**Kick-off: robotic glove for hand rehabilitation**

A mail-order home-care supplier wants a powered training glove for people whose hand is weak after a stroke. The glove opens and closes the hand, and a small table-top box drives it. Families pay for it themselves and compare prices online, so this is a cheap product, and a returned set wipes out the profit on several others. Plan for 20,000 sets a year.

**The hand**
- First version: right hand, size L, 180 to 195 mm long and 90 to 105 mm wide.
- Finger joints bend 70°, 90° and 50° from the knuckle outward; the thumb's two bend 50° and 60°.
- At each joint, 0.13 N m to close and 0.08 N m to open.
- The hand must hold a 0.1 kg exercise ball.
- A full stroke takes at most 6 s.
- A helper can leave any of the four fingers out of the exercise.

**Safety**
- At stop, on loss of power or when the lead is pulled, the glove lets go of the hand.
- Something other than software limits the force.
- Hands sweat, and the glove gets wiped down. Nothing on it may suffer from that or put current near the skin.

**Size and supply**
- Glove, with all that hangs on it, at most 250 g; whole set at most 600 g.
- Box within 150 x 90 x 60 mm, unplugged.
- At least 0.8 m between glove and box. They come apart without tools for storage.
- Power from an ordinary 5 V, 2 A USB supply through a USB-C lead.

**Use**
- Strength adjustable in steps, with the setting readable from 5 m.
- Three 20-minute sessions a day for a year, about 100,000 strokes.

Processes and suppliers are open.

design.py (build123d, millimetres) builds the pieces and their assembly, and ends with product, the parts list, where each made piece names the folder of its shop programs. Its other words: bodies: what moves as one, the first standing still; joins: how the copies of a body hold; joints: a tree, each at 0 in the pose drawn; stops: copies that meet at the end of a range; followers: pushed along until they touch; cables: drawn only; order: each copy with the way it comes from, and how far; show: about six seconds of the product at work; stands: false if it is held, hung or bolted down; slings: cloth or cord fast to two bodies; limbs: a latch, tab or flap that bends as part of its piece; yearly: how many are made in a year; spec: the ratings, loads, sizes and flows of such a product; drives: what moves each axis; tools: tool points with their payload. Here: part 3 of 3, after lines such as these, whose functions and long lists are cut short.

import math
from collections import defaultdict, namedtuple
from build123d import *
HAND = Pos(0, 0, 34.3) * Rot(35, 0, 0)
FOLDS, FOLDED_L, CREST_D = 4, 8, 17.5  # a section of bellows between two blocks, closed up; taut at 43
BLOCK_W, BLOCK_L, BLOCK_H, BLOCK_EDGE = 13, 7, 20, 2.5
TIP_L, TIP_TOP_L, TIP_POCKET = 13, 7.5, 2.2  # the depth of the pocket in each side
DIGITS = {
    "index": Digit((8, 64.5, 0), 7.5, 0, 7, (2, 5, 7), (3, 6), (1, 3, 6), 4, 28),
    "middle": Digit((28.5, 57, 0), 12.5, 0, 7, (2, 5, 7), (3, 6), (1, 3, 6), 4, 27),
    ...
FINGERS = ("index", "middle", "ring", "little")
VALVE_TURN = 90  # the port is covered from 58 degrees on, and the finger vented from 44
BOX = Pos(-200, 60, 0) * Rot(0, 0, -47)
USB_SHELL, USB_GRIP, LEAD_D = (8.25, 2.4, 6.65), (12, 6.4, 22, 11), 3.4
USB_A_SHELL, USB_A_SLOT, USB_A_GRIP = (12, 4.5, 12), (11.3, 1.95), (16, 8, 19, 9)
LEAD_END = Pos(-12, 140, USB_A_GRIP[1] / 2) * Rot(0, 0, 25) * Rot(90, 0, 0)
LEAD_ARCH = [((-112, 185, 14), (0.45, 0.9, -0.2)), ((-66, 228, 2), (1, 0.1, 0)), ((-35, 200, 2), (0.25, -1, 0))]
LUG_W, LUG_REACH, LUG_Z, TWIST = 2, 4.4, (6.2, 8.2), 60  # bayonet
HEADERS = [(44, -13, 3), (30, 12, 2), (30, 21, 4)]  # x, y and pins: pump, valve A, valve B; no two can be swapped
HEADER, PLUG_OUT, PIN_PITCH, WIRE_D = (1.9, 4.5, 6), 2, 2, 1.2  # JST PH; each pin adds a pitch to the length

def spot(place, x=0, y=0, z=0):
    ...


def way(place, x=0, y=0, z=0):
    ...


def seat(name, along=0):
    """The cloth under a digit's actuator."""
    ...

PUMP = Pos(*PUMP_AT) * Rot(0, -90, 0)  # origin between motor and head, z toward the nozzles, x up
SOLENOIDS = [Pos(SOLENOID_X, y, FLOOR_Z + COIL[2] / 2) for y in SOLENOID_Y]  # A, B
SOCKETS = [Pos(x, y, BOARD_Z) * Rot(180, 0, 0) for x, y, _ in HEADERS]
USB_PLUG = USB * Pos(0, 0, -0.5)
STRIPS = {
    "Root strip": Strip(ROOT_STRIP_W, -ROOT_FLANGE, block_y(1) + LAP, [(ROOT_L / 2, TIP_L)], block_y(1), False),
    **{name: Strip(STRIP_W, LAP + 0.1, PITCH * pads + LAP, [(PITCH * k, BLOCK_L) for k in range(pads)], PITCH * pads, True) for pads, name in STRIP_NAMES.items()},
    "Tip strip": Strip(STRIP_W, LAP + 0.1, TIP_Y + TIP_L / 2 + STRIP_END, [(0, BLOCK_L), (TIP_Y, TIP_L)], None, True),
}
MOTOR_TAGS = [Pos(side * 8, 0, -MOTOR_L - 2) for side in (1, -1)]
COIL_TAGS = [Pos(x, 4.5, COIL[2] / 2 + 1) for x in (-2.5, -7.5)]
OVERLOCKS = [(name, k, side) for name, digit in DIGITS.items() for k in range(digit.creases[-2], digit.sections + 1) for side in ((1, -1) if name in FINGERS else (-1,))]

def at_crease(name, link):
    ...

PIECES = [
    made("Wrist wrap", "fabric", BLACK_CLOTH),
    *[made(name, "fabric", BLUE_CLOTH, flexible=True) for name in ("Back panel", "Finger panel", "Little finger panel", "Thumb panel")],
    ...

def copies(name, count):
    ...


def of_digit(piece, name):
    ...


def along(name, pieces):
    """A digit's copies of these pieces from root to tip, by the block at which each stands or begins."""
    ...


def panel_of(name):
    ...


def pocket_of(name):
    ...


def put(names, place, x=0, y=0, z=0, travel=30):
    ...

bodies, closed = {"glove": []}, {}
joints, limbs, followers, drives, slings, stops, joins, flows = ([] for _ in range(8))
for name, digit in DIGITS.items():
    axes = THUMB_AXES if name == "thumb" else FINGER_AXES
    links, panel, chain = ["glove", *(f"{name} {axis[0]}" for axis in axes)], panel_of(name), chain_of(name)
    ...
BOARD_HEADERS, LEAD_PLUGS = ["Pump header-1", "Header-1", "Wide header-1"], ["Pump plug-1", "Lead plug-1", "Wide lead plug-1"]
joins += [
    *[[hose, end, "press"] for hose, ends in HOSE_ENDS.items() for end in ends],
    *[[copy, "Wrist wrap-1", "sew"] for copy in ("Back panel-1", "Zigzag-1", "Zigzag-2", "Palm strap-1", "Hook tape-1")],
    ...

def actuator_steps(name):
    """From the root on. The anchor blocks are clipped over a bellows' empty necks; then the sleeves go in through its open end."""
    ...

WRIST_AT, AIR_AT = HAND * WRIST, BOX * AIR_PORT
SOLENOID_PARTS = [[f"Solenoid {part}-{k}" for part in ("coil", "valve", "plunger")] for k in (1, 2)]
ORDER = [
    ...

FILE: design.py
    *[put(names, BOX, z=1, travel=50) for names in ("@valve A", SOLENOID_PARTS[1])],
    *[{"put": [copy], "in_place": "threaded"} for copy in (*copies("Elbow hose", 2), "Suction hose-1", "Pressure hose-1", "Outlet hose-1")],
    {"group": "board", "steps": [{"put": ["Control board-1"]}, put(copies("Touch spring", 3), BOX, z=1), put(["USB socket-1", *BOARD_HEADERS], BOX, z=-1)]},
    {"group": "top", "steps": [
        {"put": ["Rim-1"]}, *[put(copy, BOX, z=1) for copy in ("Diffuser-1", "Face plate-1", "Face lens-1")],
        *[put(names, BOX, z=-1) for names in ("@board", copies("Board screw", 4), LEAD_PLUGS)],
    ]},
    put("@top", BOX, z=1, travel=40),
    put(copies("Case screw", 4), BOX, z=-1, travel=50),
    put(copies("Foot", 4), BOX, z=-1),
    {"group": "cloth", "steps": [
        {"put": ["Back panel-1"]},
        *[put(panel_of(name), HAND * seat(name), y=1) for name in DIGITS],
        {"group": "wrap", "steps": [{"put": ["Wrist wrap-1"]}, put("Zigzag-2", HAND * seat("thumb"), z=1), put("Hook tape-1", HAND, y=-1, travel=60)]},
        put("@wrap", HAND, y=-1),
        put("Zigzag-1", HAND, z=1),
        *[put(copy, HAND * seat(name), z=1) for name in DIGITS for copy in along(name, STRIPS).values()],  # bar-tacked in a template while the cloth lies flat and slack
        *[put(pocket_of(name), HAND * seat(name), z=-1) for name in DIGITS],
        {"put": [*copies("Side overlock", len(OVERLOCKS)), *copies("Tip overlock", len(FINGERS))], "in_place": "threaded"},
        {"put": copies("Tip stitches", len(DIGITS)), "in_place": "threaded"},  # on a glover's post machine, through flange, panel and hem
        {"group": "strap", "steps": [{"put": ["Palm strap-1"]}, put("Hook tape-2", HAND, z=1, travel=10)]},
        put("@strap", HAND, y=1, travel=80),
    ]},
    *[{"group": name, "steps": actuator_steps(name)} for name in DIGITS],  # cured with the feet in a rail, then tested for leaks
    {"group": "manifold", "steps": [{"put": ["Manifold-1"]}, put("Wrist plate-1", WRIST_AT, z=1)]},
    *[{"group": f"{name} stopcock", "steps": [{"put": [of_digit("Valve body", name)]}, *[put(of_digit(piece, name), WRIST_AT, z=1) for piece in ("Valve liner", "Valve plug")]]} for name in FINGERS],
    {"group": "glove", "steps": [
        {"put": ["@cloth"]}, put("@manifold", HAND, z=1), *[put(f"@{name} stopcock", WRIST_AT, y=1, travel=10) for name in FINGERS],
        *[put(f"@{name}", HAND * seat(name), z=1) for name in DIGITS], put("Tube tether-1", HAND * seat("thumb"), z=1),
        *[{"put": [f"{name.capitalize()} tube-1"], "in_place": "threaded"} for name in DIGITS],
    ]},
    put("@glove", Location(), z=1, travel=60),
    {"group": "connector", "steps": [{"put": ["Hose connector-1"]}, put("Detent ring-1", AIR_AT, z=-1, travel=20), put("O-ring-1", AIR_AT, z=-1, travel=10)]},
    {**put("@connector", AIR_AT, z=1), "turn": {"at": AIR_AT.position, "axis": way(AIR_AT, z=1), "angle": TWIST}},
    {"put": ["Supply hose-1"], "in_place": "threaded"},
    put(["USB-C plug shell-1", "USB-C plug grip-1"], BOX, y=1),
    put(["USB-A plug shell-1", "USB-A plug grip-1"], Location(), y=1, travel=60),
]


# ---- Electrics
# One rail: 5 V from a 2 A USB supply, through the white lead, socket J1 and a 1.5 A resettable fuse; 0.9 A while the hand moves.
# Pump motor, 0.6 A: transistor Q1, pulsed for nine strengths, three-pin header J2, red and black lead.
# Solenoids A and B, 0.2 A each: Q2 and Q3, two-pin header J3 and four-pin header J4, one pair of leads each. Off, each lies on the tee; on, on the cross.
# B on alone, as drawn: room, A, tee, pump, cross, B, glove; the hand closes. A on alone: glove, B, tee, pump, cross, A, room; it opens.
# With the motor at rest and that valve still on, the pump's flaps hold either state.
# Both off (stop, no power, or the controller in reset, since the gates are pulled down): glove, B, tee, A, room. No flap lies in that way, so pressure and suction both vent.
# Three touch springs go to the controller's inputs; the power key is the stop, and switches all three outputs off. So does pulling the lead.
# The controller works by time, with its watchdog fused on; its program is not part of this design. There are no encoders, brakes or pressure sensors.
# The relief valve bounds the pressure at 80 kPa, and the pump's stall the suction.
def pin_x(header, pin):
    """The two leads take a plug's outer pins."""
    return PIN_PITCH * (HEADERS[header][2] - 1) * (pin - 0.5)


def wire(colour, tag, out, header, pin, between):
    end = SOCKETS[header] * Pos(pin_x(header, pin), 0, HEADER[2] + PLUG_OUT)
    return {"d": WIRE_D, "finish": f"{colour} rubber", "through": [["glove", spot(BOX * tag), way(BOX, *out)], *[["glove", spot(BOX, *p), way(BOX, *d)] for p, d in between], ["glove", spot(BOX * end), way(BOX, z=1)]]}


def pump_loop(pin):
    """Each lead has 50 of slack or more, so that it can be plugged in with the top lifted."""
    x, z = HEADERS[0][0] + pin_x(0, pin), 12 - 2.5 * pin
    return [((55.5, -6, z), (0, 1, 0)), ((55.5, 10, z), (0, 1, 0)), ((49.5, 16, z), (-1, 0, 0)), ((43.5, 10, z), (0, -1, 0)), ((x, -7, z + 1), (0, -1, 0.2)), ((x, HEADERS[0][1], 19), (0, 0, 1))]


def solenoid_loop(k, pin):
    y = HEADERS[k + 1][1] - 1.5 * k + 1.5 * (pin - 0.5)
    return [((4, spot(SOLENOIDS[k], y=5.5).Y, 24 + 2 * pin), (1, 0, 0)), ((24, y, 19), (1, 0, -0.1)), ((49, y, 15), (1, 0, 0)), ((54.5, y, 20.5), (0, 0, 1)), ((49, y, 26), (-1, 0, 0)), ((37, y, 25), (-1, 0, 0))]


CABLES = [
    {"d": LEAD_D, "finish": "#d8d8dc rubber", "through": [
        ["glove", spot(BOX * USB_PLUG, z=-sum(USB_GRIP[2:])), way(BOX, y=1)],
        *[["glove", at, Vector(direction).normalized()] for at, direction in LEAD_ARCH],
        ["glove", spot(LEAD_END, z=-sum(USB_A_GRIP[2:])), way(LEAD_END, z=1)],
    ]},
    *[wire(colour, PUMP * MOTOR_TAGS[pin], (1, 0, 0), 0, pin, pump_loop(pin)) for pin, colour in enumerate(("red", "black"))],
    *[wire(colour, SOLENOIDS[k] * COIL_TAGS[pin], (0.7, 0, 1), k + 1, pin, solenoid_loop(k, pin)) for k in (0, 1) for pin, colour in enumerate(("red", "black"))],
]

OPEN = dict.fromkeys(closed, 0)

product = {
    "name": "Pneumatic hand rehabilitation glove with pump box",
    "yearly": 20000,
    "pieces": {name: piece for entry in PIECES for name, piece in entry.items()},
    "bodies": bodies, "joints": joints, "limbs": limbs, "followers": followers, "drives": drives, "slings": slings, "stops": stops, "joins": joins,
    "cables": CABLES,
    "order": ORDER,
    "stands": False,
    "tools": [{"on": of_digit("Tip block", "middle"), "at": spot(at_crease("middle", -1), y=(FOLDED_L + TIP_L) / 2, z=BLOCK_H / 2), "payload_kg": 0.1}],  # an exercise ball
    "spec": {"grams": 520, "volts": 5, "watts": 5.5, "flows": flows},  # the mass is an estimate: glove with hose 220, box 300
    "show": [
        {"light": True, "seconds": 0.4},
        {"move": closed, "seconds": 2},
        {"move": OPEN, "seconds": 1.6},
        {"move": {"index valve": VALVE_TURN}, "seconds": 0.6},
        {"move": {joint: angle for joint, angle in closed.items() if not joint.startswith("index")}, "seconds": 1.6},
        {"move": {**OPEN, "index valve": 0}, "seconds": 1.4},
    ],
}
